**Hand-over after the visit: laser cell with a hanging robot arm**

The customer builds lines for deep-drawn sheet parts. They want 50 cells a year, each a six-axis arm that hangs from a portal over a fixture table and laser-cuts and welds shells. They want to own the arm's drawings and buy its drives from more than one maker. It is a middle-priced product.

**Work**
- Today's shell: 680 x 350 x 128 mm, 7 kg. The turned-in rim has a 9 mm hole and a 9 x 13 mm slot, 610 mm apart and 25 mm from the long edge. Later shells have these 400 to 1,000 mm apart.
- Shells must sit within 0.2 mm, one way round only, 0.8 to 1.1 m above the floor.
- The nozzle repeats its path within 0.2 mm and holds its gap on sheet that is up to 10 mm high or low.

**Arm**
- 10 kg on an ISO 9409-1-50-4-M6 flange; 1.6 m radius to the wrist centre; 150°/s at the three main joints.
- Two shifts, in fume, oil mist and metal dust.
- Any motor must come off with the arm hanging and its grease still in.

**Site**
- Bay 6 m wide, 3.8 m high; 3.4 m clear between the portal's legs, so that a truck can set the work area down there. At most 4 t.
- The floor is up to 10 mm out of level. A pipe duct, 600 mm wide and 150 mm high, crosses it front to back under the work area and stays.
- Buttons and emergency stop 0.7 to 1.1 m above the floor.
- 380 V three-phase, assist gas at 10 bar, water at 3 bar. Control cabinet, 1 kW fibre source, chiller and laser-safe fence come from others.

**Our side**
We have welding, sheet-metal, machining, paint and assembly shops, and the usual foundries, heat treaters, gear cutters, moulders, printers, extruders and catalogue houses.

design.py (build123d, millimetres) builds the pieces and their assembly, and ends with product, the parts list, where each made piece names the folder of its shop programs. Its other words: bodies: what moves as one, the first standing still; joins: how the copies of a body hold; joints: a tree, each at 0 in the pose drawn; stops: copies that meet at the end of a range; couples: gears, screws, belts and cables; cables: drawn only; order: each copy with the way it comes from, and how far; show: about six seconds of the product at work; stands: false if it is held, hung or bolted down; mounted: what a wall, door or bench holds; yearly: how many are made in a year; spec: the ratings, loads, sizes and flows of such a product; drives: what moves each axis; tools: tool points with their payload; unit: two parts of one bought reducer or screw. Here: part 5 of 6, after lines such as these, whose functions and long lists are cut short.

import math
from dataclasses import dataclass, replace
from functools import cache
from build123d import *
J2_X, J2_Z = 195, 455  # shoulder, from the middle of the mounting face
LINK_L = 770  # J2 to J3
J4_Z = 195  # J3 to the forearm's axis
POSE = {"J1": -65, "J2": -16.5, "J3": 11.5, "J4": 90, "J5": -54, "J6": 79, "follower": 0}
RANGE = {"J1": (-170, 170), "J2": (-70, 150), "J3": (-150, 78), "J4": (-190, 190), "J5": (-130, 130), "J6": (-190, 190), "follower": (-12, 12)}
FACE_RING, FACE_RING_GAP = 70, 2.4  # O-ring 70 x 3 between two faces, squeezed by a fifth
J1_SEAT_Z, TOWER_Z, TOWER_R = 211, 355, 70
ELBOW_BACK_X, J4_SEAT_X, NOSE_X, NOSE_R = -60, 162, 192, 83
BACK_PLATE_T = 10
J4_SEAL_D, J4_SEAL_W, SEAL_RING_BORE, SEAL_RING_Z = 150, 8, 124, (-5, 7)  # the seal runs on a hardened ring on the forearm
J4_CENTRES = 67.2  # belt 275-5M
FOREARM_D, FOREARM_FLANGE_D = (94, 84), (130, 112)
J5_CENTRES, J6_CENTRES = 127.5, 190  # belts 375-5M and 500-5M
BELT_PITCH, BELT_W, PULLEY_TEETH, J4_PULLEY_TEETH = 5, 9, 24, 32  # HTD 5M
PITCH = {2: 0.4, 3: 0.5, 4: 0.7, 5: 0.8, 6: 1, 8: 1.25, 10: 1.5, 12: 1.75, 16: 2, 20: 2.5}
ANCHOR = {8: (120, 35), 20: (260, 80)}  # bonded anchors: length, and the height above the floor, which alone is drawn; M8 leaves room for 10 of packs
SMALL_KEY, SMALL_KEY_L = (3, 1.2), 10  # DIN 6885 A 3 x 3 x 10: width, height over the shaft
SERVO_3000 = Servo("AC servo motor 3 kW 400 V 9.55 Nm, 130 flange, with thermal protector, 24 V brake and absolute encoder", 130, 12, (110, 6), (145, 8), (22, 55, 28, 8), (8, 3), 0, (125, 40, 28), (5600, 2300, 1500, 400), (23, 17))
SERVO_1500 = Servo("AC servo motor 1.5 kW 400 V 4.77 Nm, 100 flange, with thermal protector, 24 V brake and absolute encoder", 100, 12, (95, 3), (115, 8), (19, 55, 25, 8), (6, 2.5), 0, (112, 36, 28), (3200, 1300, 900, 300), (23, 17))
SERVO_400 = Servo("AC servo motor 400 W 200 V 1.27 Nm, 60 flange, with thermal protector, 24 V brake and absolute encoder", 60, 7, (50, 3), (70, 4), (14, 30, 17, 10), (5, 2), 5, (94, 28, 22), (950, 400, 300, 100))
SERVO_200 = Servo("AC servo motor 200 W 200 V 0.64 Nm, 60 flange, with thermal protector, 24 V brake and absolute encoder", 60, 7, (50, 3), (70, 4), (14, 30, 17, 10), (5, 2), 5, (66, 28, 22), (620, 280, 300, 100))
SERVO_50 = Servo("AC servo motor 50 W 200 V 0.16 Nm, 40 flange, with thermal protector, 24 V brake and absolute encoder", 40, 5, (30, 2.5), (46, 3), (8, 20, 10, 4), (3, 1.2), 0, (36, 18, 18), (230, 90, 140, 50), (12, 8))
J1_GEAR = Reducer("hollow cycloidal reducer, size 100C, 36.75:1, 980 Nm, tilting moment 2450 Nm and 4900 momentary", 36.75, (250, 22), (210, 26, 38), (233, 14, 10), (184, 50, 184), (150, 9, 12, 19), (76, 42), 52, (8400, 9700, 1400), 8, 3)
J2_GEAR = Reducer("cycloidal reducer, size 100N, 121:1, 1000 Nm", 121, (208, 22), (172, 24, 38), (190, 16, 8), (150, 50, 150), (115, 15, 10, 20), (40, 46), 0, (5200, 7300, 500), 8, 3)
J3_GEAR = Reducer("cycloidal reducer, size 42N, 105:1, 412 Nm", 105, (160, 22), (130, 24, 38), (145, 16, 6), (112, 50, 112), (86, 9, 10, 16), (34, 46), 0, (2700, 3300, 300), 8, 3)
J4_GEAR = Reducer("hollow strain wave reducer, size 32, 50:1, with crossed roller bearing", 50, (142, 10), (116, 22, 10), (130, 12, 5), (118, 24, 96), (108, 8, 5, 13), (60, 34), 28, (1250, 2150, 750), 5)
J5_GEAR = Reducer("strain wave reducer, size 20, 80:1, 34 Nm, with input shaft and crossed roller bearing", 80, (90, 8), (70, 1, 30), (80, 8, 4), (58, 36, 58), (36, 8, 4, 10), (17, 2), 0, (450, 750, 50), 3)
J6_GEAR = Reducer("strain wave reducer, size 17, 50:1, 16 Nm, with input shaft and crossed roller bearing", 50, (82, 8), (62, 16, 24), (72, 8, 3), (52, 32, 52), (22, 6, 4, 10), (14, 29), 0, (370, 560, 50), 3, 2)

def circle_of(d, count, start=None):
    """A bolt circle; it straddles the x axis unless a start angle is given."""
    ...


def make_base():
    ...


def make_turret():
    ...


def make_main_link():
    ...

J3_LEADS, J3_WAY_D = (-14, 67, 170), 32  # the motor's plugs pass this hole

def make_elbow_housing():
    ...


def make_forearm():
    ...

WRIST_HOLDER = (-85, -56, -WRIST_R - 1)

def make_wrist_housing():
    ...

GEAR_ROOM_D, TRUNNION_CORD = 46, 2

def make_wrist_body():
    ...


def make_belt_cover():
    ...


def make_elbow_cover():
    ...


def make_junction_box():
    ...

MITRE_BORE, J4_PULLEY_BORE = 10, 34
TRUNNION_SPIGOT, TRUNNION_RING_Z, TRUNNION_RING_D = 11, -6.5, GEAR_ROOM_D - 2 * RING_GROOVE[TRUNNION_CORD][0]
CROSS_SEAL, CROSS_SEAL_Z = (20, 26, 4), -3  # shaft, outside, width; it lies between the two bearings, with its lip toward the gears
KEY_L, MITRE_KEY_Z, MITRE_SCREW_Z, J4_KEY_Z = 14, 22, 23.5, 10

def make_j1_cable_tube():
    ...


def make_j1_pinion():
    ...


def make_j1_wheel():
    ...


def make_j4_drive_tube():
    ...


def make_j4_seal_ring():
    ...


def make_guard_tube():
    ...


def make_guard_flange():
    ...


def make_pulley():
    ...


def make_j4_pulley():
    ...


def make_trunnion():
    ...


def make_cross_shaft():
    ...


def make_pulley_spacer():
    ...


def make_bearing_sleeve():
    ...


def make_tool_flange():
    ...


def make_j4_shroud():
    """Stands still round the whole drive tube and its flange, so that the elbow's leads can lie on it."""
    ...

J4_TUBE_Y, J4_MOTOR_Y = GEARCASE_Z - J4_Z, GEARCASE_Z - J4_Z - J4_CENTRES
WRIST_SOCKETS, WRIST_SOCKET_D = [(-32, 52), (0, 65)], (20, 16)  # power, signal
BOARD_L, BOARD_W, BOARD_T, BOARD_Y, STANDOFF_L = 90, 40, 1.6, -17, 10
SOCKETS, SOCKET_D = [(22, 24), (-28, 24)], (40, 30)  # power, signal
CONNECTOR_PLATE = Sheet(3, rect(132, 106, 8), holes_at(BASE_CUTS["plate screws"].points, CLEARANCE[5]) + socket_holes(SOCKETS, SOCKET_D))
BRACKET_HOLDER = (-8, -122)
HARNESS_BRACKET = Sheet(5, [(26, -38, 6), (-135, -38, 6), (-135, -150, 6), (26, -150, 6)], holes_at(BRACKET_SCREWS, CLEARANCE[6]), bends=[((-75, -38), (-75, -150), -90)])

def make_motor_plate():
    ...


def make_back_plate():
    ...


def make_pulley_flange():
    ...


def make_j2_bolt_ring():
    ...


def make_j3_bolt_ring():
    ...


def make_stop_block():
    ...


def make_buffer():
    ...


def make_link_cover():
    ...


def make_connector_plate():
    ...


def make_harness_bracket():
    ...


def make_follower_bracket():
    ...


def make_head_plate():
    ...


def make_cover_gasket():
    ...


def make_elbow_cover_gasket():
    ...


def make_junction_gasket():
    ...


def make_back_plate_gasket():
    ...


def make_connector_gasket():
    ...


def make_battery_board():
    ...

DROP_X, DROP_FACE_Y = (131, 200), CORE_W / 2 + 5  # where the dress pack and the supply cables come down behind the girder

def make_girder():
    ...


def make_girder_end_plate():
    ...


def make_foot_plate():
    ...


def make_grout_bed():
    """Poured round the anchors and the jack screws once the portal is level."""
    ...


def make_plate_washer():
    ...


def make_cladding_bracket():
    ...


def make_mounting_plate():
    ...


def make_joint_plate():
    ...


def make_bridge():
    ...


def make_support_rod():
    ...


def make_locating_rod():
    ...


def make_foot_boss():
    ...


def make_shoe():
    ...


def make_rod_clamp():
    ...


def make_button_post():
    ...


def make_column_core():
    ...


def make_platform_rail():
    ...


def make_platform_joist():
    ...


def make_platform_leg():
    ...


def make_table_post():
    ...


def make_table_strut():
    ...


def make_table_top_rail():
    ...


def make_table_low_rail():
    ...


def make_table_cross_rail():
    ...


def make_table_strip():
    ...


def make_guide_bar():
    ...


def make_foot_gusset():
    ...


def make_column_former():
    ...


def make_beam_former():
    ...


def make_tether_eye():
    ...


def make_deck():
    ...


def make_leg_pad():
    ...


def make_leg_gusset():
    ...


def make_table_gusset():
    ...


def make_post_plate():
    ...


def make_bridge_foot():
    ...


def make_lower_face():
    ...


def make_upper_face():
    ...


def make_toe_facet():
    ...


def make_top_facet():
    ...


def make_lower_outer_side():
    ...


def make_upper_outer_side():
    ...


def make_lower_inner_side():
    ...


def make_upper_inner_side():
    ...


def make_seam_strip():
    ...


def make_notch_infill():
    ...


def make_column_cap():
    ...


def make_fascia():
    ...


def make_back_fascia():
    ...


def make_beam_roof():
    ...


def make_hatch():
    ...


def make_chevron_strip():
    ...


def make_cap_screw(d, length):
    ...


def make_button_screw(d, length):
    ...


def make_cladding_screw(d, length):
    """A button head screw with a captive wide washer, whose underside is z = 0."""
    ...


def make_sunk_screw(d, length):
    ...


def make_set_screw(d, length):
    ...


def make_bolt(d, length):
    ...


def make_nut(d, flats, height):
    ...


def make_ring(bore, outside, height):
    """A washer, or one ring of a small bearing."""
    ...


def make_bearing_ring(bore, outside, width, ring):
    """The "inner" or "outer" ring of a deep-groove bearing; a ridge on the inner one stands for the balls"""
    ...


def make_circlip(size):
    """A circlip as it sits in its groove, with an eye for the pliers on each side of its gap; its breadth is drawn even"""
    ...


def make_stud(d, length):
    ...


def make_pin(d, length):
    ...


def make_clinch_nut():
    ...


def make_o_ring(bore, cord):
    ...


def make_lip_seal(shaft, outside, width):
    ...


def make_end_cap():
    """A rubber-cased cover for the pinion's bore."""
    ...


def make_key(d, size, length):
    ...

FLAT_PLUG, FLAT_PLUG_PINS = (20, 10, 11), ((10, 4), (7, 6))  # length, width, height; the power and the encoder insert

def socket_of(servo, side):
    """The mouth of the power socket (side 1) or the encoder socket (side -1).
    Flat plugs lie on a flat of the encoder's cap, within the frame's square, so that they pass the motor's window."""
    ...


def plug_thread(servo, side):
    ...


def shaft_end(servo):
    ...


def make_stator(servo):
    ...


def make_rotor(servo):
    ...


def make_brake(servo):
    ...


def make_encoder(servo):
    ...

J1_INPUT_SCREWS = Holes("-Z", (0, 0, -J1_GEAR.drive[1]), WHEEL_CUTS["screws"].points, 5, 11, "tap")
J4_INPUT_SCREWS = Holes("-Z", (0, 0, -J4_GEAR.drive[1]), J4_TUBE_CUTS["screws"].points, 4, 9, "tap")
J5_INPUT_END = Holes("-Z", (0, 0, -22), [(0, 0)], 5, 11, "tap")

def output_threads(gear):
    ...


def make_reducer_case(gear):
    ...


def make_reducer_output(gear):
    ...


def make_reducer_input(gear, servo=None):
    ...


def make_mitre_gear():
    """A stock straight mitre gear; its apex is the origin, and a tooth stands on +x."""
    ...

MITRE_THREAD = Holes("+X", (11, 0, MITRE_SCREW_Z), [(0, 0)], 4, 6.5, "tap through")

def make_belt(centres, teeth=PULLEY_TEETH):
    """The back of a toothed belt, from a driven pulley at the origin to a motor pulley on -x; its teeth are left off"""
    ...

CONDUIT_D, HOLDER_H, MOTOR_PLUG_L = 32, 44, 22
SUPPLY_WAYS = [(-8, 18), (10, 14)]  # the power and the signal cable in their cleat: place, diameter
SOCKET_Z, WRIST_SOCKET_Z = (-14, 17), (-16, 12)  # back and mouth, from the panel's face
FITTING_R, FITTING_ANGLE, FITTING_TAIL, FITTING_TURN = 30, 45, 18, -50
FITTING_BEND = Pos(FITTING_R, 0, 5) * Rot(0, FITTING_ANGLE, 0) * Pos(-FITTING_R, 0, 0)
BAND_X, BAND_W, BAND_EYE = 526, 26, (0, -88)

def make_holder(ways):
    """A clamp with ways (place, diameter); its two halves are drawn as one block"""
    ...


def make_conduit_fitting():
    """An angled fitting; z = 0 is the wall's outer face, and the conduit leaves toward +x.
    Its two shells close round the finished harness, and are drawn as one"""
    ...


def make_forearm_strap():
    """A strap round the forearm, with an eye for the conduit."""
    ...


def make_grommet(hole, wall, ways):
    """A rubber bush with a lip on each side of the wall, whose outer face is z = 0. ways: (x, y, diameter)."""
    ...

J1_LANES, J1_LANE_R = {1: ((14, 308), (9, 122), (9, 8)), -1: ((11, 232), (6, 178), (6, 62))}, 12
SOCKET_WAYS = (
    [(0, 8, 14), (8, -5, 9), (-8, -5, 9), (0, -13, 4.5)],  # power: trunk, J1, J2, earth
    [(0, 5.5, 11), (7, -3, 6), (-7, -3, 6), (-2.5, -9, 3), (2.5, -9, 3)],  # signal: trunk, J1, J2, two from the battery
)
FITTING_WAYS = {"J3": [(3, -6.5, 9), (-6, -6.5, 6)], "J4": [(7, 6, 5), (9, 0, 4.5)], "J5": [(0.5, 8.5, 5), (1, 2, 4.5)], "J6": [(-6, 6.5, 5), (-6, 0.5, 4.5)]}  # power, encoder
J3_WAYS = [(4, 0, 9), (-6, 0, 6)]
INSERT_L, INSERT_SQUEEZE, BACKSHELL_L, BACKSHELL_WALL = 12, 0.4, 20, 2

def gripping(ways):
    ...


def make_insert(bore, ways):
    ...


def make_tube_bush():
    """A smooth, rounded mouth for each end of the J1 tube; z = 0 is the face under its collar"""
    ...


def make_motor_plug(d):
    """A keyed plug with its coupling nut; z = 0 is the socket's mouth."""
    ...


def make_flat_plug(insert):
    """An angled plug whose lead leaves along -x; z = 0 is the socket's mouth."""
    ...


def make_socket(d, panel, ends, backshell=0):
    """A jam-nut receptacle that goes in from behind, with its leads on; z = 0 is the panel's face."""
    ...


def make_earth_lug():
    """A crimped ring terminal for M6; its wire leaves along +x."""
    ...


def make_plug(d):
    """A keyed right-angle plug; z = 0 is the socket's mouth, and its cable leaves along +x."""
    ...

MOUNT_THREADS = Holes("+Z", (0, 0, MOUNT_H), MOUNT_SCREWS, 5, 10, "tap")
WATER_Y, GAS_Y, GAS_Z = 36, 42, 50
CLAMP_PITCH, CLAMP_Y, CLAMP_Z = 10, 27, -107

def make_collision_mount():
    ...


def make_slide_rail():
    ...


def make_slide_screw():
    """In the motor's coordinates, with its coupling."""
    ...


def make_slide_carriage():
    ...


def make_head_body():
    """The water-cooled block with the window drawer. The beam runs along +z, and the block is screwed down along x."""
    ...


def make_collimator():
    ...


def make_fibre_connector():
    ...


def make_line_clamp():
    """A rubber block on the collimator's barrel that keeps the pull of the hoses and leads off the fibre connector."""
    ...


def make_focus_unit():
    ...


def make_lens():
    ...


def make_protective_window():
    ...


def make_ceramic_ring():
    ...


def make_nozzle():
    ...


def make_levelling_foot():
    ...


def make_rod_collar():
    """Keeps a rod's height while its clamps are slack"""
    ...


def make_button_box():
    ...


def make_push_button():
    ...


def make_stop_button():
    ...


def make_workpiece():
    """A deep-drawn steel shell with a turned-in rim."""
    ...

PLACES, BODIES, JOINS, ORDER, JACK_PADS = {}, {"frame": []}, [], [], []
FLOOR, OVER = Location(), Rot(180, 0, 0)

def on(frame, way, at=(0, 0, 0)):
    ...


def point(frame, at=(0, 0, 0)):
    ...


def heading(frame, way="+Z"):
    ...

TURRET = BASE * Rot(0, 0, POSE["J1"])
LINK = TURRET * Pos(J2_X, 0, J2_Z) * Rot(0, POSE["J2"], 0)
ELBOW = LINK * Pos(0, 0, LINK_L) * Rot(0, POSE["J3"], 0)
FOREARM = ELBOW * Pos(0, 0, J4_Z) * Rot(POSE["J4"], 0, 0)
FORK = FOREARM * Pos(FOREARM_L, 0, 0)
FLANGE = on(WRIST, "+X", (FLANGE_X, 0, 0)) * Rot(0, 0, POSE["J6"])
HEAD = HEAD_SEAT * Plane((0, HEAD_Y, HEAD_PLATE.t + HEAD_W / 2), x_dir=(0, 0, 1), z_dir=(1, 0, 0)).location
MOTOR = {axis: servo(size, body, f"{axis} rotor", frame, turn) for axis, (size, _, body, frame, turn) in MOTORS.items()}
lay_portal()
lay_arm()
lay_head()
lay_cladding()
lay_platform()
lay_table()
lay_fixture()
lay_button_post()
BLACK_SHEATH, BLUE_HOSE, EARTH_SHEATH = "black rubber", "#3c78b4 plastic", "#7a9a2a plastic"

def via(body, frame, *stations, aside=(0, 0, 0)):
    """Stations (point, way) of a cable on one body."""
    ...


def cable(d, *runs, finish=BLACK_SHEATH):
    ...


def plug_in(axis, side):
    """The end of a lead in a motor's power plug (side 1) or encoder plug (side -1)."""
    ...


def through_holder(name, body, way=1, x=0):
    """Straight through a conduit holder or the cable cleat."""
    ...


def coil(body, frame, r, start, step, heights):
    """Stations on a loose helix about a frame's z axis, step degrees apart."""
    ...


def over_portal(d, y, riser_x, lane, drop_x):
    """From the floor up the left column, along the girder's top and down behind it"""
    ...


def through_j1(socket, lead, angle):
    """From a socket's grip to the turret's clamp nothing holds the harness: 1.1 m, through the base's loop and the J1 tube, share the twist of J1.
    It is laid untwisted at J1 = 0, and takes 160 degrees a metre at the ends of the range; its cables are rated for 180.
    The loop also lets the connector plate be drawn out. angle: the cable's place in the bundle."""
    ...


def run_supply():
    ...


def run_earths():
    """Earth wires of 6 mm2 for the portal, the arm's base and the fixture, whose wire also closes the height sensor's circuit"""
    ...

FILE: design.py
def run_arm_harness():
    """Power (side 1) and encoder (side -1) leads
    Those beyond J2 share one two-part conduit from the turret to the elbow, which is closed round the harness once that is laid with its plugs on.
    It is fast at its ends only, and its slack for J2 and J3 lies in the link.
    They are drawn up to the conduit and on from its end"""
    mouth = (BRACKET_HOLDER[0], BRACKET_HOLDER[1] + 16, TOWER_Z + HARNESS_BRACKET.t + HOLDER_H / 2)
    fitting = PLACES["Conduit fitting"][0]

    def inlet(axis, socket):
        """From the conduit's end through its fitting and the insert."""
        u, v, _ = point(Rot(0, 0, -FITTING_TURN), (*FITTING_WAYS[axis][socket][:2], 0))
        return via("elbow", fitting * FITTING_BEND, ((u, v, 6), "-Z")) + via("elbow", fitting, ((u, v, 2), "-Z"), ((u, v, -INSERT_L), "-Z"))

    cable(
        CONDUIT_D,
        through_holder("Conduit holder-1", "turret", -1),
        via("turret", TURRET, ((94, -238, 393), (1, 0, 0.25))),
        via("link", LINK, ((8, -186, 100), (0, 0.33, 1)), ((30, -150, 215), "+Z"), ((-30, -192, 390), "+Z"), ((-24, -147, 555), "+Z"), ((4, -188, LINK_L - 85), (0.35, -0.15, 1))),
        via("elbow", ELBOW, ((48, -212, 52), (0.1, 0.1, 1))),
        via("elbow", fitting * FITTING_BEND, ((0, 0, FITTING_TAIL), "-Z"), ((0, 0, 6), "-Z")),
    )
    for socket, side, small in ((0, 1, 5), (1, -1, 4.5)):
        (trunk, lead, _), angles = zip(*J1_LANES[side])
        cable(trunk, through_j1(socket, 0, angles[0]), via("turret", TURRET, ((8 * side - 3, -53, TOWER_Z + 48), "-Y"), ((mouth[0] + 7 * side, *mouth[1:]), (0, -1, -0.6))))
        cable(lead, through_j1(socket, 1, angles[1]), via("turret", TURRET, ((-70, 20, 484), (-1, 0.5, 0.8)), ((-108 - 5 * side, 66 + 6 * side, 515), "+Y")), plug_in("J1", side))
        cable(lead, through_j1(socket, 2, angles[2]), via("turret", TURRET, ((64, 48, J2_Z - 18 * side), (0.2, 1, 0.2)), ((70, 140, J2_Z - 18 * side), "+Y")), plug_in("J2", side))
        beside = (J3_WAYS[socket][0], 0, 0)
        cable(
            lead,
            inlet("J3", socket),
            via("elbow", ELBOW, ((2, -46, 187), (-0.2, 1, -0.4)), ((-12, 10, 162), "+Y"), ((J3_LEADS[0], J3_LEADS[1] - 18, J3_LEADS[2]), "+Y"), ((J3_LEADS[0], J3_LEADS[1] + 6, J3_LEADS[2]), "+Y"), aside=beside),
            via("elbow", ELBOW, ((-5, 235, -10), "-Z"), ((0, 205, -128), (0, -0.4, -1)), ((0, 150, -215), "-Y"), ((0, 120, -170), (0, 0.1, 1)), aside=beside),
            plug_in("J3", side),
        )
        cable(small, inlet("J4", socket), via("elbow", ELBOW, ((17, -52, 200), (0.5, 1, 0.2)), ((52, -38, 205), (1, 0, 0.2)), ((84, -46, 234), "+Z"), ((68, -38, 269), (-0.4, 0.6, 1)), aside=(-4 * side, 0, 3 * side)), plug_in("J4", side))
        outlet, (y, z) = (PLACES["Wrist socket"] + PLACES["Wrist signal socket"])[socket], WRIST_SOCKETS[socket]
        for axis, up in (("J5", 1), ("J6", -1)):
            cable(small, inlet(axis, socket), via("elbow", ELBOW, ((0, -52, 197), (-0.2, 1, -0.4)), aside=(3 * up, 0, 3 * side)), via("elbow", outlet, ((3 * up, 0, WRIST_SOCKET_Z[0]), "+Z")))
            lane, drop = (0, 3.5 * side, 3.5 * up), z - J4_TUBE_Y
            elbow = via("elbow", outlet, ((0, -3 * up, WRIST_SOCKET_Z[1] + MOTOR_PLUG_L), "+Z"))
            elbow += via("elbow", ELBOW, ((-120, y / 2 + lane[1] / 2, J4_Z - drop / 2 + lane[2]), (0, -y, drop))) + via("elbow", ELBOW, ((-98, 0, J4_Z), "+X"), aside=lane)
            # Loose turns in the forearm let a wrist motor be drawn out and unplugged.
            forearm = via("forearm", FOREARM, ((NOSE_X, 0, 0), "+X"), aside=lane) + coil("forearm", on(FOREARM, "+X"), 27, 90 + 90 * up + 45 * side * up, 90, range(275, 516, 40))
            if axis == "J5":
                forearm += via("forearm", FORK, ((-226, -6, 26), (1, 0, 0.45)), ((-204, -8, 34), (1, -0.25, 0)), ((-172, -26, 34), (1, -0.6, 0)), aside=(0, 4 * side, 0))
            else:
                forearm += via("forearm", FORK, ((-256, 6, -18), "+X"), ((-229, 16, -22), (1, 0.9, -0.2)), aside=(0, -4 * side, 0))
            cable(small, elbow, forearm, plug_in(axis, side))


def clamped(way, side):
    """Through one of the line clamp's six ways."""
    return via("head", HEAD, *(((way * CLAMP_PITCH, side * CLAMP_Y, CLAMP_Z + z), "+Z") for z in (-10, 10)))


def to_fitting(side, y, z):
    return via("head", HEAD, ((0, side * (y + 19), z - 19), "+Z"), ((0, side * y, z), (0, -side, 0)))


def run_dress_pack():
    """One conduit is clamped at the beam, the elbow and the wrist, and slides in the forearm's eye; between these it hangs free.
    
    Free lengths: 2.35 m from beam to elbow, of which full reach takes 1.9 and the worst wrap round the arm by J1 to J3 takes 2.25;
    1.4 m from elbow to wrist for J4; and a loop of 0.9 m to the head,
    which follows J5 and J6 to their ends without bending the fibre under a radius of 100; its maker has yet to allow that in motion.
    Its lines run unbroken from the cabinet, and are drawn only from its end to the head"""
    eye, end = (BAND_X + BAND_W / 2, *BAND_EYE), (WRIST_HOLDER[0], WRIST_HOLDER[1], WRIST_HOLDER[2] - HOLDER_H / 2)
    cable(
        CONDUIT_D,
        over_portal(CONDUIT_D, 335, 2400, 110, DROP_X[0]),
        through_holder("Conduit holder-4", "frame"),
        via("turret", FLOOR, ((170, 410, 2040), (0.04, 0.75, -1))),
        via("link", FLOOR, ((190, 860, 1360), (0.04, -0.05, -1))),
        via("elbow", ELBOW, ((-340, 85, 340), (1, 0.1, 0))),
        through_holder("Conduit holder-2", "elbow"),
        via("elbow", ELBOW, ((116, 108, 118), (0, 0, -1))),
        via("forearm", FOREARM, ((255, -198, -100), (1, 0.2, 0.1)), (eye, "+Y"), ((527, 100, -90), "+Y"), ((631, 204, -83), "+X")),
        via("forearm", FORK, ((end[0], 100, end[2]), "-Y"), (end, "-Y")),
    )
    lines = [
        (7, BLACK_SHEATH, via("head", HEAD, ((0, 0, -152), "+Z"))),  # fibre
        (6, BLUE_HOSE, clamped(1, 1) + to_fitting(1, GAS_Y, GAS_Z)),  # assist gas
        *((6, BLUE_HOSE, clamped(0, side) + to_fitting(side, WATER_Y, 0)) for side in (1, -1)),  # water
        (4, BLACK_SHEATH, clamped(1, -1) + to_fitting(-1, GAS_Y, GAS_Z)),  # height sensor
        (4, BLACK_SHEATH, clamped(-1, 1) + via("flange", FLANGE, ((-20, -58, 16), "+X"), ((0, -39, 16), "+Y"))),  # collision switch
        *((4, BLACK_SHEATH, via("flange", FLANGE, ((-196, 20, 76 + 4 * side), (0.2, 1, -0.3)), ((-168, 74, 48 + 8 * side), (1, 0, -0.3))) + plug_in("follower", side)) for side in (1, -1)),
    ]
    for (d, finish, tail), (u, v) in zip(lines, [(0, 0), *circle_of(14, 7)]):
        loop = via("forearm", FORK, *(((end[0] + u, y, end[2] + v), "-Y") for y in (end[1], end[1] - 16)), ((u - 44, u - 163, v - 68), (1, -0.85, 0.2)))
        loop += via("wrist", FORK, ((170, u - 214, v + 8), (1, -0.12, 0.42)))
        loop += via("flange", FORK, ((350, u - 228, v + 58), (1, 0.45, 0.05)), ((378 - u, -55 - u, v + 32), (-1, 0.9, -0.05)))
        cable(d, loop, tail, finish=finish)


run_supply()
run_earths()
run_arm_harness()
run_dress_pack()

LIFTED, APPROACH = (-65, -16.5, 30, 90, -50, 79), (-89.2, -17.5, 28.5, 83.7, -60.5, 12.6)
TRIM_PATH = [
    (-87.7, -13.38, 19.52, 82.63, -57.18, 33.06),
    (-92.28, -12.37, 19.18, 80.43, -57.98, 32.94),
    (-96.84, -10.95, 18.55, 77.62, -58.72, 33.55),
    (-101.32, -9.14, 17.6, 74.34, -59.42, 34.79),
    (-105.67, -6.96, 16.27, 70.72, -60.1, 36.55),
    (-109.86, -4.44, 14.56, 66.88, -60.77, 38.69),
    (-113.86, -1.62, 12.41, 62.94, -61.43, 41.06),
    (-117.81, -1.69, 12.83, 61.31, -62.27, 38.5),
    (-120.2, -6.75, 17.44, 63.5, -63.18, 28.83),
    (-122.73, -12.0, 21.74, 64.85, -64.17, 18.71),
    (-125.47, -17.2, 25.53, 65.14, -65.07, 8.93),
    (-123.59, -22.92, 28.68, 69.57, -65.5, -1.04),
    (-118.29, -26.71, 29.93, 76.59, -65.82, -7.95),
    (-112.47, -30.06, 30.54, 84.09, -66.5, -14.51),
    (-106.21, -32.9, 30.53, 91.91, -67.42, -20.21),
    (-99.66, -35.17, 30.04, 99.84, -68.34, -24.52),
    (-93.01, -36.86, 29.23, 107.56, -68.91, -27.03),
    (-86.39, -37.99, 28.32, 114.62, -68.85, -27.53),
    (-81.28, -35.84, 27.49, 115.87, -66.4, -19.61),
    (-81.51, -29.95, 26.4, 108.22, -62.68, -4.63),
    (-82.42, -23.68, 24.38, 99.32, -59.49, 10.78),
    (-83.66, -17.32, 21.51, 89.43, -57.25, 25.83),
]


def move(angles, seconds, follower=0, **more):
    return {"move": {axis: round(angle - POSE[axis], 2) for axis, angle in zip(POSE, (*angles, follower))}, "seconds": seconds, **more}


SHOW = [
    move(LIFTED, 0.5, RANGE["follower"][0]),
    move(APPROACH, 0.8, RANGE["follower"][0]),
    move(TRIM_PATH[0], 0.5),
    *(move(angles, 0.17, steady=True) for angles in TRIM_PATH[1:] + TRIM_PATH[:1]),
    move(APPROACH, 0.4, RANGE["follower"][0]),
    move(LIFTED, 0.7),
]


def copies(piece, shape):
    return [location * shape for location in PLACES[piece]]


if __name__ == "__main__":
    assembly = Compound(children=[
        *copies("Base", make_base()),  # Base
        *copies("Turret", make_turret()),  # Turret
        *copies("Main link", make_main_link()),  # Main link
        *copies("Elbow housing", make_elbow_housing()),  # Elbow housing
        *copies("Forearm", make_forearm()),  # Forearm
        *copies("Wrist housing", make_wrist_housing()),  # Wrist housing
        *copies("Wrist body", make_wrist_body()),  # Wrist body
        *copies("Belt cover", make_belt_cover()),  # Belt cover
        *copies("Elbow cover", make_elbow_cover()),  # Elbow cover
        *copies("Junction box", make_junction_box()),  # Junction box
        *copies("J1 cable tube", make_j1_cable_tube()),  # J1 cable tube
        *copies("J1 pinion", make_j1_pinion()),  # J1 pinion
        *copies("J1 wheel", make_j1_wheel()),  # J1 wheel
        *copies("J4 drive tube", make_j4_drive_tube()),  # J4 drive tube
        *copies("J4 shroud", make_j4_shroud()),  # J4 shroud
        *copies("J4 seal ring", make_j4_seal_ring()),  # J4 seal ring
        *copies("Guard tube", make_guard_tube()),  # Guard tube
        *copies("Guard flange", make_guard_flange()),  # Guard flange
        *copies("Support rod", make_support_rod()),  # Support rod
        *copies("Locating rod", make_locating_rod()),  # Locating rod
        *copies("Pulley", make_pulley()),  # Pulley
        *copies("J4 pulley", make_j4_pulley()),  # J4 pulley
        *copies("Trunnion", make_trunnion()),  # Trunnion
        *copies("Cross shaft", make_cross_shaft()),  # Cross shaft
        *copies("Pulley spacer", make_pulley_spacer()),  # Pulley spacer
        *copies("Tool flange", make_tool_flange()),  # Tool flange
        *copies("Motor plate", make_motor_plate()),  # Motor plate
        *copies("Back plate", make_back_plate()),  # Back plate
        *copies("Pulley flange", make_pulley_flange()),  # Pulley flange
        *copies("J2 bolt ring", make_j2_bolt_ring()),  # J2 bolt ring
        *copies("J3 bolt ring", make_j3_bolt_ring()),  # J3 bolt ring
        *copies("Stop block", make_stop_block()),  # Stop block
        *copies("Buffer", make_buffer()),  # Buffer
        *copies("Link cover", make_link_cover()),  # Link cover
        *copies("Connector plate", make_connector_plate()),  # Connector plate
        *copies("Harness bracket", make_harness_bracket()),  # Harness bracket
        *copies("Follower bracket", make_follower_bracket()),  # Follower bracket
        *copies("Head plate", make_head_plate()),  # Head plate
        *copies("Cover gasket", make_cover_gasket()),  # Cover gasket
        *copies("Back plate gasket", make_back_plate_gasket()),  # Back plate gasket
        *copies("Elbow cover gasket", make_elbow_cover_gasket()),  # Elbow cover gasket
        *copies("Junction gasket", make_junction_gasket()),  # Junction gasket
        *copies("Connector gasket", make_connector_gasket()),  # Connector gasket
        *copies("Battery board", make_battery_board()),  # Battery board
        *copies("Girder", make_girder()),  # Girder
        *copies("Mounting plate", make_mounting_plate()),  # Mounting plate
        *copies("Foot plate", make_foot_plate()),  # Foot plate
        *copies("Joint plate", make_joint_plate()),  # Joint plate
        *copies("Bridge", make_bridge()),  # Bridge
        *copies("Foot boss", make_foot_boss()),  # Foot boss
        *copies("Shoe", make_shoe()),  # Shoe
        *copies("Rod clamp", make_rod_clamp()),  # Rod clamp
        *copies("Button post", make_button_post()),  # Button post
        *copies("Column core", make_column_core()),  # Column core
        *copies("Platform rail", make_platform_rail()),  # Platform rail
        *copies("Platform joist", make_platform_joist()),  # Platform joist
        *copies("Platform leg", make_platform_leg()),  # Platform leg
        *copies("Table post", make_table_post()),  # Table post
        *copies("Table strut", make_table_strut()),  # Table strut
        *copies("Table top rail", make_table_top_rail()),  # Table top rail
        *copies("Table low rail", make_table_low_rail()),  # Table low rail
        *copies("Table cross rail", make_table_cross_rail()),  # Table cross rail
        *copies("Table strip", make_table_strip()),  # Table strip
        *copies("Guide bar", make_guide_bar()),  # Guide bar
        *copies("Foot gusset", make_foot_gusset()),  # Foot gusset
        *copies("Column former", make_column_former()),  # Column former
        *copies("Beam former", make_beam_former()),  # Beam former
        *copies("Cladding bracket", make_cladding_bracket()),  # Cladding bracket
        *copies("Tether eye", make_tether_eye()),  # Tether eye
        *copies("Deck", make_deck()),  # Deck
        *copies("Leg pad", make_leg_pad()),  # Leg pad
        *copies("Plate washer", make_plate_washer()),  # Plate washer
        *copies("Leg gusset", make_leg_gusset()),  # Leg gusset
        *copies("Table gusset", make_table_gusset()),  # Table gusset
        *copies("Post plate", make_post_plate()),  # Post plate
        *copies("Bridge foot", make_bridge_foot()),  # Bridge foot
        *copies("Lower face", make_lower_face()),  # Lower face
        *copies("Upper face", make_upper_face()),  # Upper face
        *copies("Toe facet", make_toe_facet()),  # Toe facet
        *copies("Top facet", make_top_facet()),  # Top facet
        *copies("Lower outer side", make_lower_outer_side()),  # Lower outer side
        *copies("Upper outer side", make_upper_outer_side()),  # Upper outer side
        *copies("Lower inner side", make_lower_inner_side()),  # Lower inner side
        *copies("Upper inner side", make_upper_inner_side()),  # Upper inner side
        *copies("Seam strip", make_seam_strip()),  # Seam strip
        *copies("Notch infill", make_notch_infill()),  # Notch infill
        *copies("Column cap", make_column_cap()),  # Column cap
        *copies("Fascia", make_fascia()),  # Fascia
        *copies("Back fascia", make_back_fascia()),  # Back fascia
        *copies("Beam roof", make_beam_roof()),  # Beam roof
        *copies("Hatch", make_hatch()),  # Hatch
        *copies("Chevron strip", make_chevron_strip()),  # Chevron strip
        *copies("Girder end plate", make_girder_end_plate()),  # Girder end plate
        *copies("Motor 3000 W stator", make_stator(SERVO_3000)),  # Motor 3000 W stator
        *copies("Motor 3000 W rotor", make_rotor(SERVO_3000)),  # Motor 3000 W rotor
        *copies("Motor 3000 W brake", make_brake(SERVO_3000)),  # Motor 3000 W brake
        *copies("Motor 3000 W encoder", make_encoder(SERVO_3000)),  # Motor 3000 W encoder
        *copies("Motor 1500 W stator", make_stator(SERVO_1500)),  # Motor 1500 W stator
        *copies("Motor 1500 W rotor", make_rotor(SERVO_1500)),  # Motor 1500 W rotor
        *copies("Motor 1500 W brake", make_brake(SERVO_1500)),  # Motor 1500 W brake
        *copies("Motor 1500 W encoder", make_encoder(SERVO_1500)),  # Motor 1500 W encoder
        *copies("Motor 400 W stator", make_stator(SERVO_400)),  # Motor 400 W stator
        *copies("Motor 400 W rotor", make_rotor(SERVO_400)),  # Motor 400 W rotor
        *copies("Motor 400 W brake", make_brake(SERVO_400)),  # Motor 400 W brake
        *copies("Motor 400 W encoder", make_encoder(SERVO_400)),  # Motor 400 W encoder
        *copies("Motor 200 W stator", make_stator(SERVO_200)),  # Motor 200 W stator
        *copies("Motor 200 W rotor", make_rotor(SERVO_200)),  # Motor 200 W rotor
        *copies("Motor 200 W brake", make_brake(SERVO_200)),  # Motor 200 W brake
        *copies("Motor 200 W encoder", make_encoder(SERVO_200)),  # Motor 200 W encoder
        *copies("Motor 50 W stator", make_stator(SERVO_50)),  # Motor 50 W stator
        *copies("Motor 50 W rotor", make_rotor(SERVO_50)),  # Motor 50 W rotor
        *copies("Motor 50 W brake", make_brake(SERVO_50)),  # Motor 50 W brake
        *copies("Motor 50 W encoder", make_encoder(SERVO_50)),  # Motor 50 W encoder
        *copies("J1 reducer case", make_reducer_case(J1_GEAR)),  # J1 reducer case
        *copies("J1 reducer output", make_reducer_output(J1_GEAR)),  # J1 reducer output
        *copies("J1 reducer input", make_reducer_input(J1_GEAR)),  # J1 reducer input
        *copies("J2 reducer case", make_reducer_case(J2_GEAR)),  # J2 reducer case
        *copies("J2 reducer output", make_reducer_output(J2_GEAR)),  # J2 reducer output
        *copies("J2 reducer input", make_reducer_input(J2_GEAR, SERVO_3000)),  # J2 reducer input
        *copies("J3 reducer case", make_reducer_case(J3_GEAR)),  # J3 reducer case
        *copies("J3 reducer output", make_reducer_output(J3_GEAR)),  # J3 reducer output
        *copies("J3 reducer input", make_reducer_input(J3_GEAR, SERVO_1500)),  # J3 reducer input
        *copies("J4 reducer case", make_reducer_case(J4_GEAR)),  # J4 reducer case
        *copies("J4 reducer output", make_reducer_output(J4_GEAR)),  # J4 reducer output
        *copies("J4 reducer input", make_reducer_input(J4_GEAR)),  # J4 reducer input
        *copies("J5 reducer case", make_reducer_case(J5_GEAR)),  # J5 reducer case
        *copies("J5 reducer output", make_reducer_output(J5_GEAR)),  # J5 reducer output
        *copies("J5 reducer input", make_reducer_input(J5_GEAR)),  # J5 reducer input
        *copies("J6 reducer case", make_reducer_case(J6_GEAR)),  # J6 reducer case
        *copies("J6 reducer output", make_reducer_output(J6_GEAR)),  # J6 reducer output
        *copies("J6 reducer input", make_reducer_input(J6_GEAR)),  # J6 reducer input
        *copies("J1 O-ring", make_o_ring(205, 3)),  # J1 O-ring
        *copies("J2 O-ring", make_o_ring(167, 3)),  # J2 O-ring
        *copies("J3 O-ring", make_o_ring(125, 3)),  # J3 O-ring
        *copies("J6 O-ring", make_o_ring(59, 2)),  # J6 O-ring
        *copies("Trunnion O-ring", make_o_ring(TRUNNION_RING_D, TRUNNION_CORD)),  # Trunnion O-ring
        *copies("Face O-ring", make_o_ring(FACE_RING, 3)),  # Face O-ring
        *copies("J1 tube seal", make_lip_seal(48, 62, 8)),  # J1 tube seal
        *copies("J1 input seal", make_lip_seal(30, 72, 10)),  # J1 input seal
        *copies("J2 input seal", make_lip_seal(40, 55, 7)),  # J2 input seal
        *copies("J3 input seal", make_lip_seal(34, 47, 7)),  # J3 input seal
        *copies("J4 seal", make_lip_seal(FOREARM_FLANGE_D[0], J4_SEAL_D, J4_SEAL_W)),  # J4 seal
        *copies("Cross shaft seal", make_lip_seal(*CROSS_SEAL)),  # Cross shaft seal
        *copies("Bearing 6006 inner ring", make_bearing_ring(30, 55, 13, "inner")),  # Bearing 6006 inner ring
        *copies("Bearing 6006 outer ring", make_bearing_ring(30, 55, 13, "outer")),  # Bearing 6006 outer ring
        *copies("Bearing 6902 inner ring", make_bearing_ring(15, 28, 7, "inner")),  # Bearing 6902 inner ring
        *copies("Bearing 6902 outer ring", make_bearing_ring(15, 28, 7, "outer")),  # Bearing 6902 outer ring
        *copies("Bearing sleeve", make_bearing_sleeve()),  # Bearing sleeve
        *copies("Bearing 6805 inner ring", make_ring(25, 28.8, 7)),  # Bearing 6805 inner ring
        *copies("Bearing 6805 outer ring", make_ring(28.9, 37, 7)),  # Bearing 6805 outer ring
        *copies("Bearing 6807 inner ring", make_bearing_ring(35, 47, 7, "inner")),  # Bearing 6807 inner ring
        *copies("Bearing 6807 outer ring", make_bearing_ring(35, 47, 7, "outer")),  # Bearing 6807 outer ring
        *copies("Bearing 6813 inner ring", make_bearing_ring(65, 85, 10, "inner")),  # Bearing 6813 inner ring
        *copies("Bearing 6813 outer ring", make_bearing_ring(65, 85, 10, "outer")),  # Bearing 6813 outer ring
        *copies("Mitre gear", make_mitre_gear()),  # Mitre gear
        *copies("J4 belt", make_belt(J4_CENTRES, J4_PULLEY_TEETH)),  # J4 belt
        *copies("J5 belt", make_belt(J5_CENTRES)),  # J5 belt
        *copies("J6 belt", make_belt(J6_CENTRES)),  # J6 belt
        *copies("Key", make_key(SERVO_200.shaft[0], SERVO_200.key, KEY_L)),  # Key
        *copies("Small key", make_key(MITRE_BORE, SMALL_KEY, SMALL_KEY_L)),  # Small key
        *copies("Pinion cap", make_end_cap()),  # Pinion cap
        *copies("Pinion circlip", make_circlip(30)),  # Pinion circlip
        *copies("Bore circlip", make_circlip(55)),  # Bore circlip
        *copies("Guard circlip", make_circlip(25)),  # Guard circlip
        *copies("Conduit holder", make_holder([(0, CONDUIT_D)])),  # Conduit holder
        *copies("Conduit fitting", make_conduit_fitting()),  # Conduit fitting
        *copies("Fitting nut", make_nut(32, 39, 6)),  # Fitting nut
        *copies("Cable cleat", make_holder(SUPPLY_WAYS)),  # Cable cleat
        *copies("Earth lug", make_earth_lug()),  # Earth lug
        *copies("Clinch nut", make_clinch_nut()),  # Clinch nut
        *copies("Wrist socket", make_socket(WRIST_SOCKET_D[0], BACK_PLATE_T, WRIST_SOCKET_Z)),  # Wrist socket
        *copies("Wrist signal socket", make_socket(WRIST_SOCKET_D[1], BACK_PLATE_T, WRIST_SOCKET_Z)),  # Wrist signal socket
        *copies("Wrist socket nut", make_nut(WRIST_SOCKET_D[0], 24, 4)),  # Wrist socket nut
        *copies("Wrist signal socket nut", make_nut(WRIST_SOCKET_D[1], 19, 4)),  # Wrist signal socket nut
        *copies("Wrist plug", make_motor_plug(WRIST_SOCKET_D[0])),  # Wrist plug
        *copies("Wrist signal plug", make_motor_plug(WRIST_SOCKET_D[1])),  # Wrist signal plug
        *copies("Forearm strap", make_forearm_strap()),  # Forearm strap
        *copies("Socket", make_socket(SOCKET_D[0], CONNECTOR_PLATE.t, SOCKET_Z, BACKSHELL_L)),  # Socket
        *copies("Signal socket", make_socket(SOCKET_D[1], CONNECTOR_PLATE.t, SOCKET_Z, BACKSHELL_L)),  # Signal socket
        *copies("Socket nut", make_nut(SOCKET_D[0], 46, 5)),  # Socket nut
        *copies("Signal socket nut", make_nut(SOCKET_D[1], 36, 5)),  # Signal socket nut
        *copies("Plug", make_plug(SOCKET_D[0])),  # Plug
        *copies("Signal plug", make_plug(SOCKET_D[1])),  # Signal plug
        *copies("Motor plug", make_motor_plug(SERVO_1500.sockets[0])),  # Motor plug
        *copies("Encoder plug", make_motor_plug(SERVO_1500.sockets[1])),  # Encoder plug
        *copies("Flat power plug", make_flat_plug(FLAT_PLUG_PINS[0])),  # Flat power plug
        *copies("Flat encoder plug", make_flat_plug(FLAT_PLUG_PINS[1])),  # Flat encoder plug
        *copies("Follower power plug", make_motor_plug(SERVO_50.sockets[0])),  # Follower power plug
        *copies("Follower encoder plug", make_motor_plug(SERVO_50.sockets[1])),  # Follower encoder plug
        *copies("Post grommet", make_grommet(16, 3, [(0, 0, 8)])),  # Post grommet
        *copies("Inlet grommet", make_grommet(130, 2, [(0, 0, 116)])),  # Inlet grommet
        *copies("Lead grommet", make_grommet(J3_WAY_D, 14.5, gripping(J3_WAYS))),  # Lead grommet
        *copies("Harness grip", make_insert(SOCKET_D[0] - 2 * BACKSHELL_WALL, SOCKET_WAYS[0])),  # Harness grip
        *copies("Signal grip", make_insert(SOCKET_D[1] - 2 * BACKSHELL_WALL, SOCKET_WAYS[1])),  # Signal grip
        *copies("Fitting insert", make_insert(26, sum(FITTING_WAYS.values(), []))),  # Fitting insert
        *copies("Tube bush", make_tube_bush()),  # Tube bush
        *copies("Standoff", make_ring(3, 4.2, STANDOFF_L)),  # Standoff
        *copies("Collision mount", make_collision_mount()),  # Collision mount
        *copies("Slide rail", make_slide_rail()),  # Slide rail
        *copies("Slide screw", make_slide_screw()),  # Slide screw
        *copies("Slide carriage", make_slide_carriage()),  # Slide carriage
        *copies("Head body", make_head_body()),  # Head body
        *copies("Collimator", make_collimator()),  # Collimator
        *copies("Fibre connector", make_fibre_connector()),  # Fibre connector
        *copies("Focus unit", make_focus_unit()),  # Focus unit
        *copies("Ceramic ring", make_ceramic_ring()),  # Ceramic ring
        *copies("Nozzle", make_nozzle()),  # Nozzle
        *copies("Lens", make_lens()),  # Lens
        *copies("Protective window", make_protective_window()),  # Protective window
        *copies("Line clamp", make_line_clamp()),  # Line clamp
        *copies("Levelling foot", make_levelling_foot()),  # Levelling foot
        *copies("Rod collar", make_rod_collar()),  # Rod collar
        *copies("Button box", make_button_box()),  # Button box
        *copies("Push button", make_push_button()),  # Push button
        *copies("Stop button", make_stop_button()),  # Stop button
        *copies("Workpiece", make_workpiece()),  # Workpiece
        *copies("Anchor bolt M20", make_stud(20, ANCHOR[20][1])),  # Anchor bolt M20
        *copies("Grout bed", make_grout_bed()),  # Grout bed
        *copies("Anchor bolt M8", make_stud(8, ANCHOR[8][1])),  # Anchor bolt M8
        *copies("Nut M8", make_nut(8, 13, 6.8)),  # Nut M8
        *copies("Hanger stud", make_stud(12, 70)),  # Hanger stud
        *copies("Nut M12", make_nut(12, 18, 10.8)),  # Nut M12
        *copies("Bolt M20x80", make_bolt(20, 80)),  # Bolt M20x80
        *copies("Bolt M8x20", make_bolt(8, 20)),  # Bolt M8x20
        *copies("Nut M20", make_nut(20, 30, 18)),  # Nut M20
        *copies("Nut M16", make_nut(16, 24, 14.8)),  # Nut M16
        *copies("Washer M20", make_ring(21, 37, 3)),  # Washer M20
        *copies("Washer M16", make_ring(17, 30, 3)),  # Washer M16
        *copies("Base dowel", make_pin(12, 30)),  # Base dowel
        *copies("Flange dowel", make_pin(6, 12)),  # Flange dowel
        *copies("Dowel 3x8", make_pin(3, 8)),  # Dowel 3x8
        *copies("Dowel 4x12", make_pin(4, 12)),  # Dowel 4x12
        *copies("Dowel 5x16", make_pin(5, 16)),  # Dowel 5x16
        *copies("Dowel 8x16", make_pin(8, 16)),  # Dowel 8x16
        *copies("Sunk screw M5x16", make_sunk_screw(5, 16)),  # Sunk screw M5x16
        *copies("Button screw M5x8", make_button_screw(5, 8)),  # Button screw M5x8
        *copies("Button screw M5x10", make_button_screw(5, 10)),  # Button screw M5x10
        *copies("Button screw M5x12", make_button_screw(5, 12)),  # Button screw M5x12
        *copies("Cladding screw", make_cladding_screw(6, 12)),  # Cladding screw
        *copies("Cap screw M2x12", make_cap_screw(2, 12)),  # Cap screw M2x12
        *copies("Cap screw M3x8", make_cap_screw(3, 8)),  # Cap screw M3x8
        *copies("Cap screw M3x12", make_cap_screw(3, 12)),  # Cap screw M3x12

        *copies("Cap screw M3x16", make_cap_screw(3, 16)),  # Cap screw M3x16
        *copies("Cap screw M4x12", make_cap_screw(4, 12)),  # Cap screw M4x12
        *copies("Cap screw M4x16", make_cap_screw(4, 16)),  # Cap screw M4x16
        *copies("Cap screw M4x35", make_cap_screw(4, 35)),  # Cap screw M4x35
        *copies("Cap screw M4x40", make_cap_screw(4, 40)),  # Cap screw M4x40
        *copies("Cap screw M4x60", make_cap_screw(4, 60)),  # Cap screw M4x60
        *copies("Cap screw M5x16", make_cap_screw(5, 16)),  # Cap screw M5x16
        *copies("Cap screw M5x20", make_cap_screw(5, 20)),  # Cap screw M5x20
        *copies("Cap screw M5x25", make_cap_screw(5, 25)),  # Cap screw M5x25
        *copies("Cap screw M5x30", make_cap_screw(5, 30)),  # Cap screw M5x30
        *copies("Cap screw M5x50", make_cap_screw(5, 50)),  # Cap screw M5x50
        *copies("Cap screw M5x60", make_cap_screw(5, 60)),  # Cap screw M5x60
        *copies("Cap screw M6x10", make_cap_screw(6, 10)),  # Cap screw M6x10
        *copies("Cap screw M6x12", make_cap_screw(6, 12)),  # Cap screw M6x12
        *copies("Cap screw M6x14", make_cap_screw(6, 14)),  # Cap screw M6x14
        *copies("Cap screw M6x16", make_cap_screw(6, 16)),  # Cap screw M6x16
        *copies("Cap screw M6x20", make_cap_screw(6, 20)),  # Cap screw M6x20
        *copies("Cap screw M6x35", make_cap_screw(6, 35)),  # Cap screw M6x35
        *copies("Cap screw M8x16", make_cap_screw(8, 16)),  # Cap screw M8x16
        *copies("Cap screw M8x20", make_cap_screw(8, 20)),  # Cap screw M8x20
        *copies("Cap screw M8x25", make_cap_screw(8, 25)),  # Cap screw M8x25
        *copies("Cap screw M8x35", make_cap_screw(8, 35)),  # Cap screw M8x35
        *copies("Cap screw M10x35", make_cap_screw(10, 35)),  # Cap screw M10x35
        *copies("Cap screw M10x40", make_cap_screw(10, 40)),  # Cap screw M10x40
        *copies("Cap screw M12x30", make_cap_screw(12, 30)),  # Cap screw M12x30
        *copies("Cap screw M16x50", make_cap_screw(16, 50)),  # Cap screw M16x50
        *copies("Set screw M4x5", make_set_screw(4, 5)),  # Set screw M4x5
        *copies("Set screw M6x8", make_set_screw(6, 8)),  # Set screw M6x8
        *copies("Set screw M8x8", make_set_screw(8, 8)),  # Set screw M8x8
        *copies("Set screw M10x10", make_set_screw(10, 10)),  # Set screw M10x10
    ])


def axis_joint(name, parent, body, frame, way, kind="hinge"):
    return {"name": name, "type": kind, "on": parent, "moves": body, "at": point(frame), "axis": heading(frame, way), "range": [end - POSE[name] for end in RANGE[name]]}


def shaft_joint(body, parent, frame, way="+Z"):
    return {"name": body, "type": "hinge", "on": parent, "moves": body, "at": point(frame), "axis": heading(frame, way)}


def reduction(axis, follower, ratio):
    return {"follows": follower, "drive": axis, "ratio": ratio, "between": [f"{axis} reducer input-1", f"{axis} reducer output-1"], "unit": True}


def pulley_on(body):
    return next(name for name in BODIES[body] if name.rpartition("-")[0] in ("Pulley", "J4 pulley"))


def belt_couple(axis, driven):
    return {"follows": f"{axis} rotor", "drive": driven, "between": [pulley_on(f"{axis} rotor"), pulley_on(driven)], "belt": f"{axis} belt-1"}


def drive(axis, rated, peak, speed, **more):
    return {"joint": axis, "by": [MOTOR[axis][0], MOTOR[axis][-1]], "rated": rated, "peak": peak, "speed": speed, "brake": True, **more}


def made(material, finish):
    return {"material": material, "finish": finish}


def bought(name, finish, grams, threads=(), material="steel"):
    return {"bought": name, "finish": finish, "material": material, "grams": grams, **({"threads": list(threads)} if threads else {})}


def thread(male, d, pitch, z0, z1):
    return [{"male": male, "d": d, "pitch": pitch, "from": [0, 0, z0], "to": [0, 0, z1]}]


def anchor(d):
    length, height = ANCHOR[d]
    return {"bought": f"bonded anchor M{d} x {length}, class 8.8, with resin capsule", "finish": "zinc steel", "material": "steel", "threads": thread(True, d, PITCH[d], 0, -height)}


def round_plug(name, d, grams):
    return bought(name, "chrome", grams, thread(False, d, 1, -7, 0), "brass")


def servo_pieces(size, servo):
    threads = shaft_end(servo).threads() if servo.end_thread else ()
    mouths = [socket_of(servo, side) for side in (1, -1)]
    sockets = [{"male": True, "d": d, "pitch": 1, "from": [x, y, z], "to": [x - 9, y, z]} for (x, y, z), d in zip(mouths, servo.sockets)]
    sockets = sockets or plug_thread(servo, 1).threads() + plug_thread(servo, -1).threads()
    parts = zip(("stator", "rotor", "brake", "encoder"), (BLACK, "steel", BLACK, "black plastic"), servo.grams, ((), threads, (), sockets))
    return {f"Motor {size} {part}": bought(servo.name, finish, grams, tapped) for part, finish, grams, tapped in parts}


def reducer_pieces(axis, gear, finish, input_holes=None):
    parts = zip(("case", "output", "input"), (finish, finish, "steel"), gear.grams, ((), output_threads(gear).threads(), input_holes.threads() if input_holes else ()))
    return {f"{axis} reducer {part}": bought(gear.name, look, grams, tapped) for part, look, grams, tapped in parts}


ORANGE, AMBER, SILVER, GREY, WHITE, BLACK = "#e8781a paint", "#dc9428 paint", "#b4b6ae paint", "#7d8385 paint", "#eeeee6 paint", "#1c1c1e paint"
S235, DC01, A356, AL6061, C45, CRMO = "mild steel S235", "steel DC01", "aluminium A356", "aluminium 6061-T6", "steel C45", "alloy steel 42CrMo4"
AL6063 = "aluminium 6063-T6"
LASER_HEAD = "fibre laser head 1 kW, water cooled, with capacitive height sensor"
BALL_SLIDE = "ball screw slide 40 wide, 8 x 2 screw, 24 stroke, with coupling"
STATION = "push-button station 24 V, three buttons and two-channel emergency stop"
ARM_POWER = "keyed M40 shell, 630 V, 4 pins of 30 A and 30 of 13 A"
ARM_SIGNAL = "keyed M30 shell, 60 V, 37 pins of 3 A"
WRIST_POWER = "keyed M20 shell, 300 V, 14 pins of 7 A"
WRIST_SIGNAL = "keyed M16 shell, 60 V, 19 pins of 1 A"
# The five A356 castings that carry load are heat-treated to T6 before they are machined.
PIECES = {
    "Base": made("cast iron", BLACK),
    "Turret": made("ductile iron", ORANGE),
    "Main link": made(A356, ORANGE),
    "Elbow housing": made(A356, ORANGE),
    "Forearm": made(A356, ORANGE),
    "Wrist housing": made(A356, ORANGE),
    "Wrist body": made(A356, ORANGE),
    "Belt cover": made(A356, ORANGE),
    "Elbow cover": made(A356, ORANGE),
    "Junction box": made(A356, BLACK),
    "J1 cable tube": made(C45, "steel"),
    "J1 pinion": made(CRMO, "steel"),
    "J1 wheel": made(CRMO, "steel"),
    "J4 drive tube": made(C45, "blackened steel"),
    "J4 shroud": made("PA12", "black plastic"),
    "J4 seal ring": made(C45, "steel"),
    "Guard tube": made(AL6061, "aluminium"),
    "Guard flange": made(AL6061, "aluminium"),
    "Support rod": made("stainless steel 304", "stainless steel"),
    "Locating rod": made("stainless steel 304", "stainless steel"),
    "Pulley": made(AL6061, "aluminium"),
    "J4 pulley": made(AL6061, "aluminium"),
    "Trunnion": made(C45, "blackened steel"),
    "Cross shaft": made(CRMO, "steel"),
    "Pulley spacer": made(C45, "blackened steel"),
    "Tool flange": made(C45, "blackened steel"),
    "Motor plate": made(S235, "zinc steel"),
    "Back plate": made(AL6061, ORANGE),
    "Pulley flange": made(DC01, "zinc steel"),
    "J2 bolt ring": made(C45, "blackened steel"),
    "J3 bolt ring": made(C45, "blackened steel"),
    "Stop block": made("structural steel S355", ORANGE),
    "Buffer": made("rubber NBR", "black rubber"),
    "Link cover": made("aluminium 5052-H32", ORANGE),
    "Connector plate": made("aluminium 5052-H32", BLACK),
    "Harness bracket": made(S235, BLACK),
    "Follower bracket": made(AL6061, "black anodised aluminium"),
    "Head plate": made(AL6061, "black anodised aluminium"),
    "Cover gasket": made("rubber NBR", "black rubber"),
    "Back plate gasket": made("card", "card"),
    "Elbow cover gasket": made("rubber NBR", "black rubber"),
    "Junction gasket": made("rubber NBR", "black rubber"),
    "Connector gasket": made("rubber NBR", "black rubber"),
    "Battery board": made("FR4", "green plastic"),
    "Girder": made(S235, "#33363a paint"),
    "Mounting plate": made(S235, BLACK),
    "Foot plate": made(S235, GREY),
    "Joint plate": made(S235, GREY),
    "Bridge": made(S235, BLACK),
    "Foot boss": made(AL6061, WHITE),
    "Shoe": made(AL6061, "aluminium"),
    "Rod clamp": made(S235, WHITE),
    "Button post": made(S235, BLACK),
    "Column core": made(S235, GREY),
    "Platform rail": made(S235, GREY),
    "Platform joist": made(S235, GREY),
    "Platform leg": made(S235, GREY),
    "Table post": made(AL6063, WHITE),
    "Table strut": made(AL6063, WHITE),
    "Table top rail": made(AL6063, WHITE),
    "Table low rail": made(AL6063, WHITE),
    "Table cross rail": made(AL6063, WHITE),
    "Table strip": made(S235, WHITE),
    "Guide bar": made(S235, SILVER),
    "Foot gusset": made(S235, GREY),
    "Column former": made(S235, GREY),
    "Beam former": made(S235, GREY),
    "Cladding bracket": made(S235, GREY),
    "Tether eye": made(S235, GREY),
    "Deck": made(S235, "#98a2a8 paint"),
    "Leg pad": made(S235, GREY),
    "Plate washer": made(S235, "zinc steel"),
    "Leg gusset": made(S235, GREY),
    "Table gusset": made(AL6061, WHITE),
    "Post plate": made(S235, BLACK),
    "Bridge foot": made(S235, BLACK),
    "Lower face": made(DC01, AMBER),
    "Upper face": made(DC01, AMBER),
    "Toe facet": made(DC01, SILVER),
    "Top facet": made(DC01, SILVER),
    "Lower outer side": made(DC01, SILVER),
    "Upper outer side": made(DC01, SILVER),
    "Lower inner side": made(DC01, SILVER),
    "Upper inner side": made(DC01, SILVER),
    "Seam strip": made(DC01, SILVER),
    "Notch infill": made(DC01, SILVER),
    "Column cap": made(DC01, SILVER),
    "Fascia": made(DC01, SILVER),
    "Back fascia": made(DC01, SILVER),
    "Beam roof": made(DC01, SILVER),
    "Hatch": made(DC01, SILVER),
    "Chevron strip": made(S235, ORANGE),
    "Girder end plate": made(S235, "#33363a paint"),
    **servo_pieces("3000 W", SERVO_3000),
    **servo_pieces("1500 W", SERVO_1500),
    **servo_pieces("400 W", SERVO_400),
    **servo_pieces("200 W", SERVO_200),
    **servo_pieces("50 W", SERVO_50),
    **reducer_pieces("J1", J1_GEAR, "steel", J1_INPUT_SCREWS),
    **reducer_pieces("J2", J2_GEAR, ORANGE),
    **reducer_pieces("J3", J3_GEAR, ORANGE),
    **reducer_pieces("J4", J4_GEAR, "steel", J4_INPUT_SCREWS),
    **reducer_pieces("J5", J5_GEAR, "steel", J5_INPUT_END),
    **reducer_pieces("J6", J6_GEAR, "blackened steel"),
    "J1 O-ring": {"bought": "ORING 205x3"},
    "J2 O-ring": {"bought": "ORING 167x3"},
    "J3 O-ring": {"bought": "ORING 125x3"},
    "J6 O-ring": {"bought": "ORING 59x2"},
    "Trunnion O-ring": {"bought": "ORING 43x2"},
    "Face O-ring": {"bought": "ORING 70x3"},
    "J1 tube seal": bought("radial shaft seal 48 x 62 x 8", "black rubber", 14, material="rubber NBR"),
    "J1 input seal": bought("radial shaft seal 30 x 72 x 10", "black rubber", 38, material="rubber FKM"),
    "J2 input seal": bought("radial shaft seal 40 x 55 x 7", "black rubber", 12, material="rubber NBR"),
    "J3 input seal": bought("radial shaft seal 34 x 47 x 7", "black rubber", 9, material="rubber NBR"),
    "J4 seal": bought("radial shaft seal 130 x 150 x 8", "black rubber", 55, material="rubber NBR"),
    "Cross shaft seal": bought("radial shaft seal 20 x 26 x 4", "black rubber", 2, material="rubber NBR"),
    "Bearing 6006 inner ring": bought("ball bearing 6006, 30 x 55 x 13", "steel", 42),
    "Bearing 6006 outer ring": bought("ball bearing 6006, 30 x 55 x 13", "steel", 74),
    "Bearing 6902 inner ring": bought("ball bearing 6902-2RS, 15 x 28 x 7", "steel", 6),
    "Bearing 6902 outer ring": bought("ball bearing 6902-2RS, 15 x 28 x 7", "steel", 10),
    "Bearing sleeve": bought("hardened and ground inner ring IR 15 x 20 x 23", "steel", 24),
    "Bearing 6805 inner ring": {"bought": "BEARING 6805"},  # with two shields, greased for life
    "Bearing 6805 outer ring": {"bought": "BEARING 6805"},
    "Bearing 6807 inner ring": bought("ball bearing 6807-2RS, 35 x 47 x 7", "steel", 11),
    "Bearing 6807 outer ring": bought("ball bearing 6807-2RS, 35 x 47 x 7", "steel", 18),
    "Bearing 6813 inner ring": bought("ball bearing 6813-2RS, 65 x 85 x 10", "steel", 50),
    "Bearing 6813 outer ring": bought("ball bearing 6813-2RS, 65 x 85 x 10", "steel", 80),
    "Mitre gear": bought("hardened mitre gear, module 1.5, 20 teeth, bore 10 with keyway", "blackened steel", 48, MITRE_THREAD.threads()),
    "J4 belt": bought("toothed belt HTD 275-5M-9", "black rubber", 10, material="rubber CR"),
    "J5 belt": bought("toothed belt HTD 375-5M-9", "black rubber", 13, material="rubber CR"),
    "J6 belt": bought("toothed belt HTD 500-5M-9", "black rubber", 18, material="rubber CR"),
    "Key": bought("parallel key DIN 6885 A 5 x 5 x 14", "steel", 3),
    "Small key": bought("parallel key DIN 6885 A 3 x 3 x 10", "steel", 0.7),
    "Pinion cap": bought("end cover seal 25 x 7, steel cup with a rubber skin", "black rubber", 6),
    "Pinion circlip": {**bought("circlip DIN 471 30 x 1.5", "blackened steel", 3, material="spring steel"), "flexible": True},
    "Bore circlip": {**bought("circlip DIN 472 55 x 2", "blackened steel", 9, material="spring steel"), "flexible": True},
    "Guard circlip": {**bought("circlip DIN 471 25 x 1.2", "blackened steel", 2, material="spring steel"), "flexible": True},
    "Conduit holder": bought("split conduit clamp for 32", "black plastic", 50, material="PA6"),
    "Conduit fitting": bought("divisible conduit elbow 45 degrees for 32, M32, with face seal", "black plastic", 40, thread(True, 32, 1.5, -3, -12), "PA6"),
    "Fitting nut": bought("divisible lock nut M32 x 1.5", "black plastic", 5, thread(False, 32, 1.5, 0, 6), "PA6"),
    "Cable cleat": bought("split cable clamp for 18 and 14", "black plastic", 65, material="PA6"),
    "Earth lug": bought("ring terminal M6, 6 mm2", "zinc steel", 3, material="copper"),
    "Clinch nut": {"bought": "CLINCH M5"},
    "Wrist socket": bought(f"jam-nut receptacle, {WRIST_POWER}", "chrome", 30, thread(True, WRIST_SOCKET_D[0], 1, -2, WRIST_SOCKET_Z[1]), "brass"),
    "Wrist signal socket": bought(f"jam-nut receptacle, {WRIST_SIGNAL}", "chrome", 20, thread(True, WRIST_SOCKET_D[1], 1, -2, WRIST_SOCKET_Z[1]), "brass"),
    "Wrist socket nut": bought("jam nut M20 x 1", "chrome", 6, thread(False, WRIST_SOCKET_D[0], 1, 0, 4), "brass"),
    "Wrist signal socket nut": bought("jam nut M16 x 1", "chrome", 4, thread(False, WRIST_SOCKET_D[1], 1, 0, 4), "brass"),
    "Wrist plug": round_plug(f"plug, {WRIST_POWER}", WRIST_SOCKET_D[0], 35),
    "Wrist signal plug": round_plug(f"plug, {WRIST_SIGNAL}", WRIST_SOCKET_D[1], 24),
    "Forearm strap": bought("rubber dress-pack strap with conduit eye NW 29", "black rubber", 80, material="rubber EPDM"),
    "Socket": bought(f"sealed jam-nut receptacle with gland backshell, {ARM_POWER}", "aluminium", 85, thread(True, SOCKET_D[0], 1.5, -2, SOCKET_Z[1]), "aluminium"),
    "Signal socket": bought(f"sealed jam-nut receptacle with gland backshell, {ARM_SIGNAL}", "aluminium", 45, thread(True, SOCKET_D[1], 1.5, -2, SOCKET_Z[1]), "aluminium"),
    "Socket nut": bought("jam nut M40 x 1.5", "aluminium", 8, thread(False, SOCKET_D[0], 1.5, 0, 5), "aluminium"),
    "Signal socket nut": bought("jam nut M30 x 1.5", "aluminium", 6, thread(False, SOCKET_D[1], 1.5, 0, 5), "aluminium"),
    "Plug": bought(f"right-angle plug, {ARM_POWER}", "aluminium", 120, thread(False, SOCKET_D[0], 1.5, -11, 0), "aluminium"),
    "Signal plug": bought(f"right-angle plug, {ARM_SIGNAL}", "aluminium", 70, thread(False, SOCKET_D[1], 1.5, -11, 0), "aluminium"),
    "Motor plug": round_plug("keyed motor plug M23, 8 pins, 630 V 30 A", SERVO_1500.sockets[0], 48),
    "Encoder plug": round_plug("keyed encoder plug M17, 12 pins, 60 V 3 A", SERVO_1500.sockets[1], 26),
    "Flat power plug": bought("keyed flat angled motor plug, 6 pins, 300 V 10 A", "black plastic", 5, material="PBT-GF30"),
    "Flat encoder plug": bought("keyed flat angled encoder plug, 9 pins, 60 V 1 A", "black plastic", 4, material="PBT-GF30"),
    "Follower power plug": round_plug("keyed motor plug M12, 6 pins, 630 V 8 A", SERVO_50.sockets[0], 14),
    "Follower encoder plug": round_plug("keyed encoder plug M8, 8 pins, 30 V 1.5 A", SERVO_50.sockets[1], 7),
    "Post grommet": bought("rubber grommet for a hole of 16, bore 8", "black rubber", 2, material="rubber EPDM"),
    "Inlet grommet": bought("rubber grommet for a hole of 130, bore 116", "black rubber", 35, material="rubber EPDM"),
    "Lead grommet": bought("slit rubber grommet for a hole of 32, two cables of 9 and 6", "black rubber", 20, material="rubber EPDM"),
    "Harness grip": bought("slit multi-hole gland insert 36, four cables of 4.5 to 14", "black rubber", 10, material="rubber EPDM"),
    "Signal grip": bought("slit multi-hole gland insert 26, five cables of 3 to 11", "black rubber", 5, material="rubber EPDM"),
    "Fitting insert": bought("slit multi-hole gland insert 26, eight cables of 4.5 to 9", "black rubber", 5, material="rubber EPDM"),
    "Tube bush": bought("push-in cable protection bush for a tube of 42 bore", "white plastic", 8, material="PA6"),
    "Standoff": {"bought": "STANDOFF M3x10"},
    "Collision mount": bought("captive spring-reset collision mount with 24 V switch, ISO 9409-1-50", BLACK, 330, MOUNT_THREADS.threads(), "aluminium"),
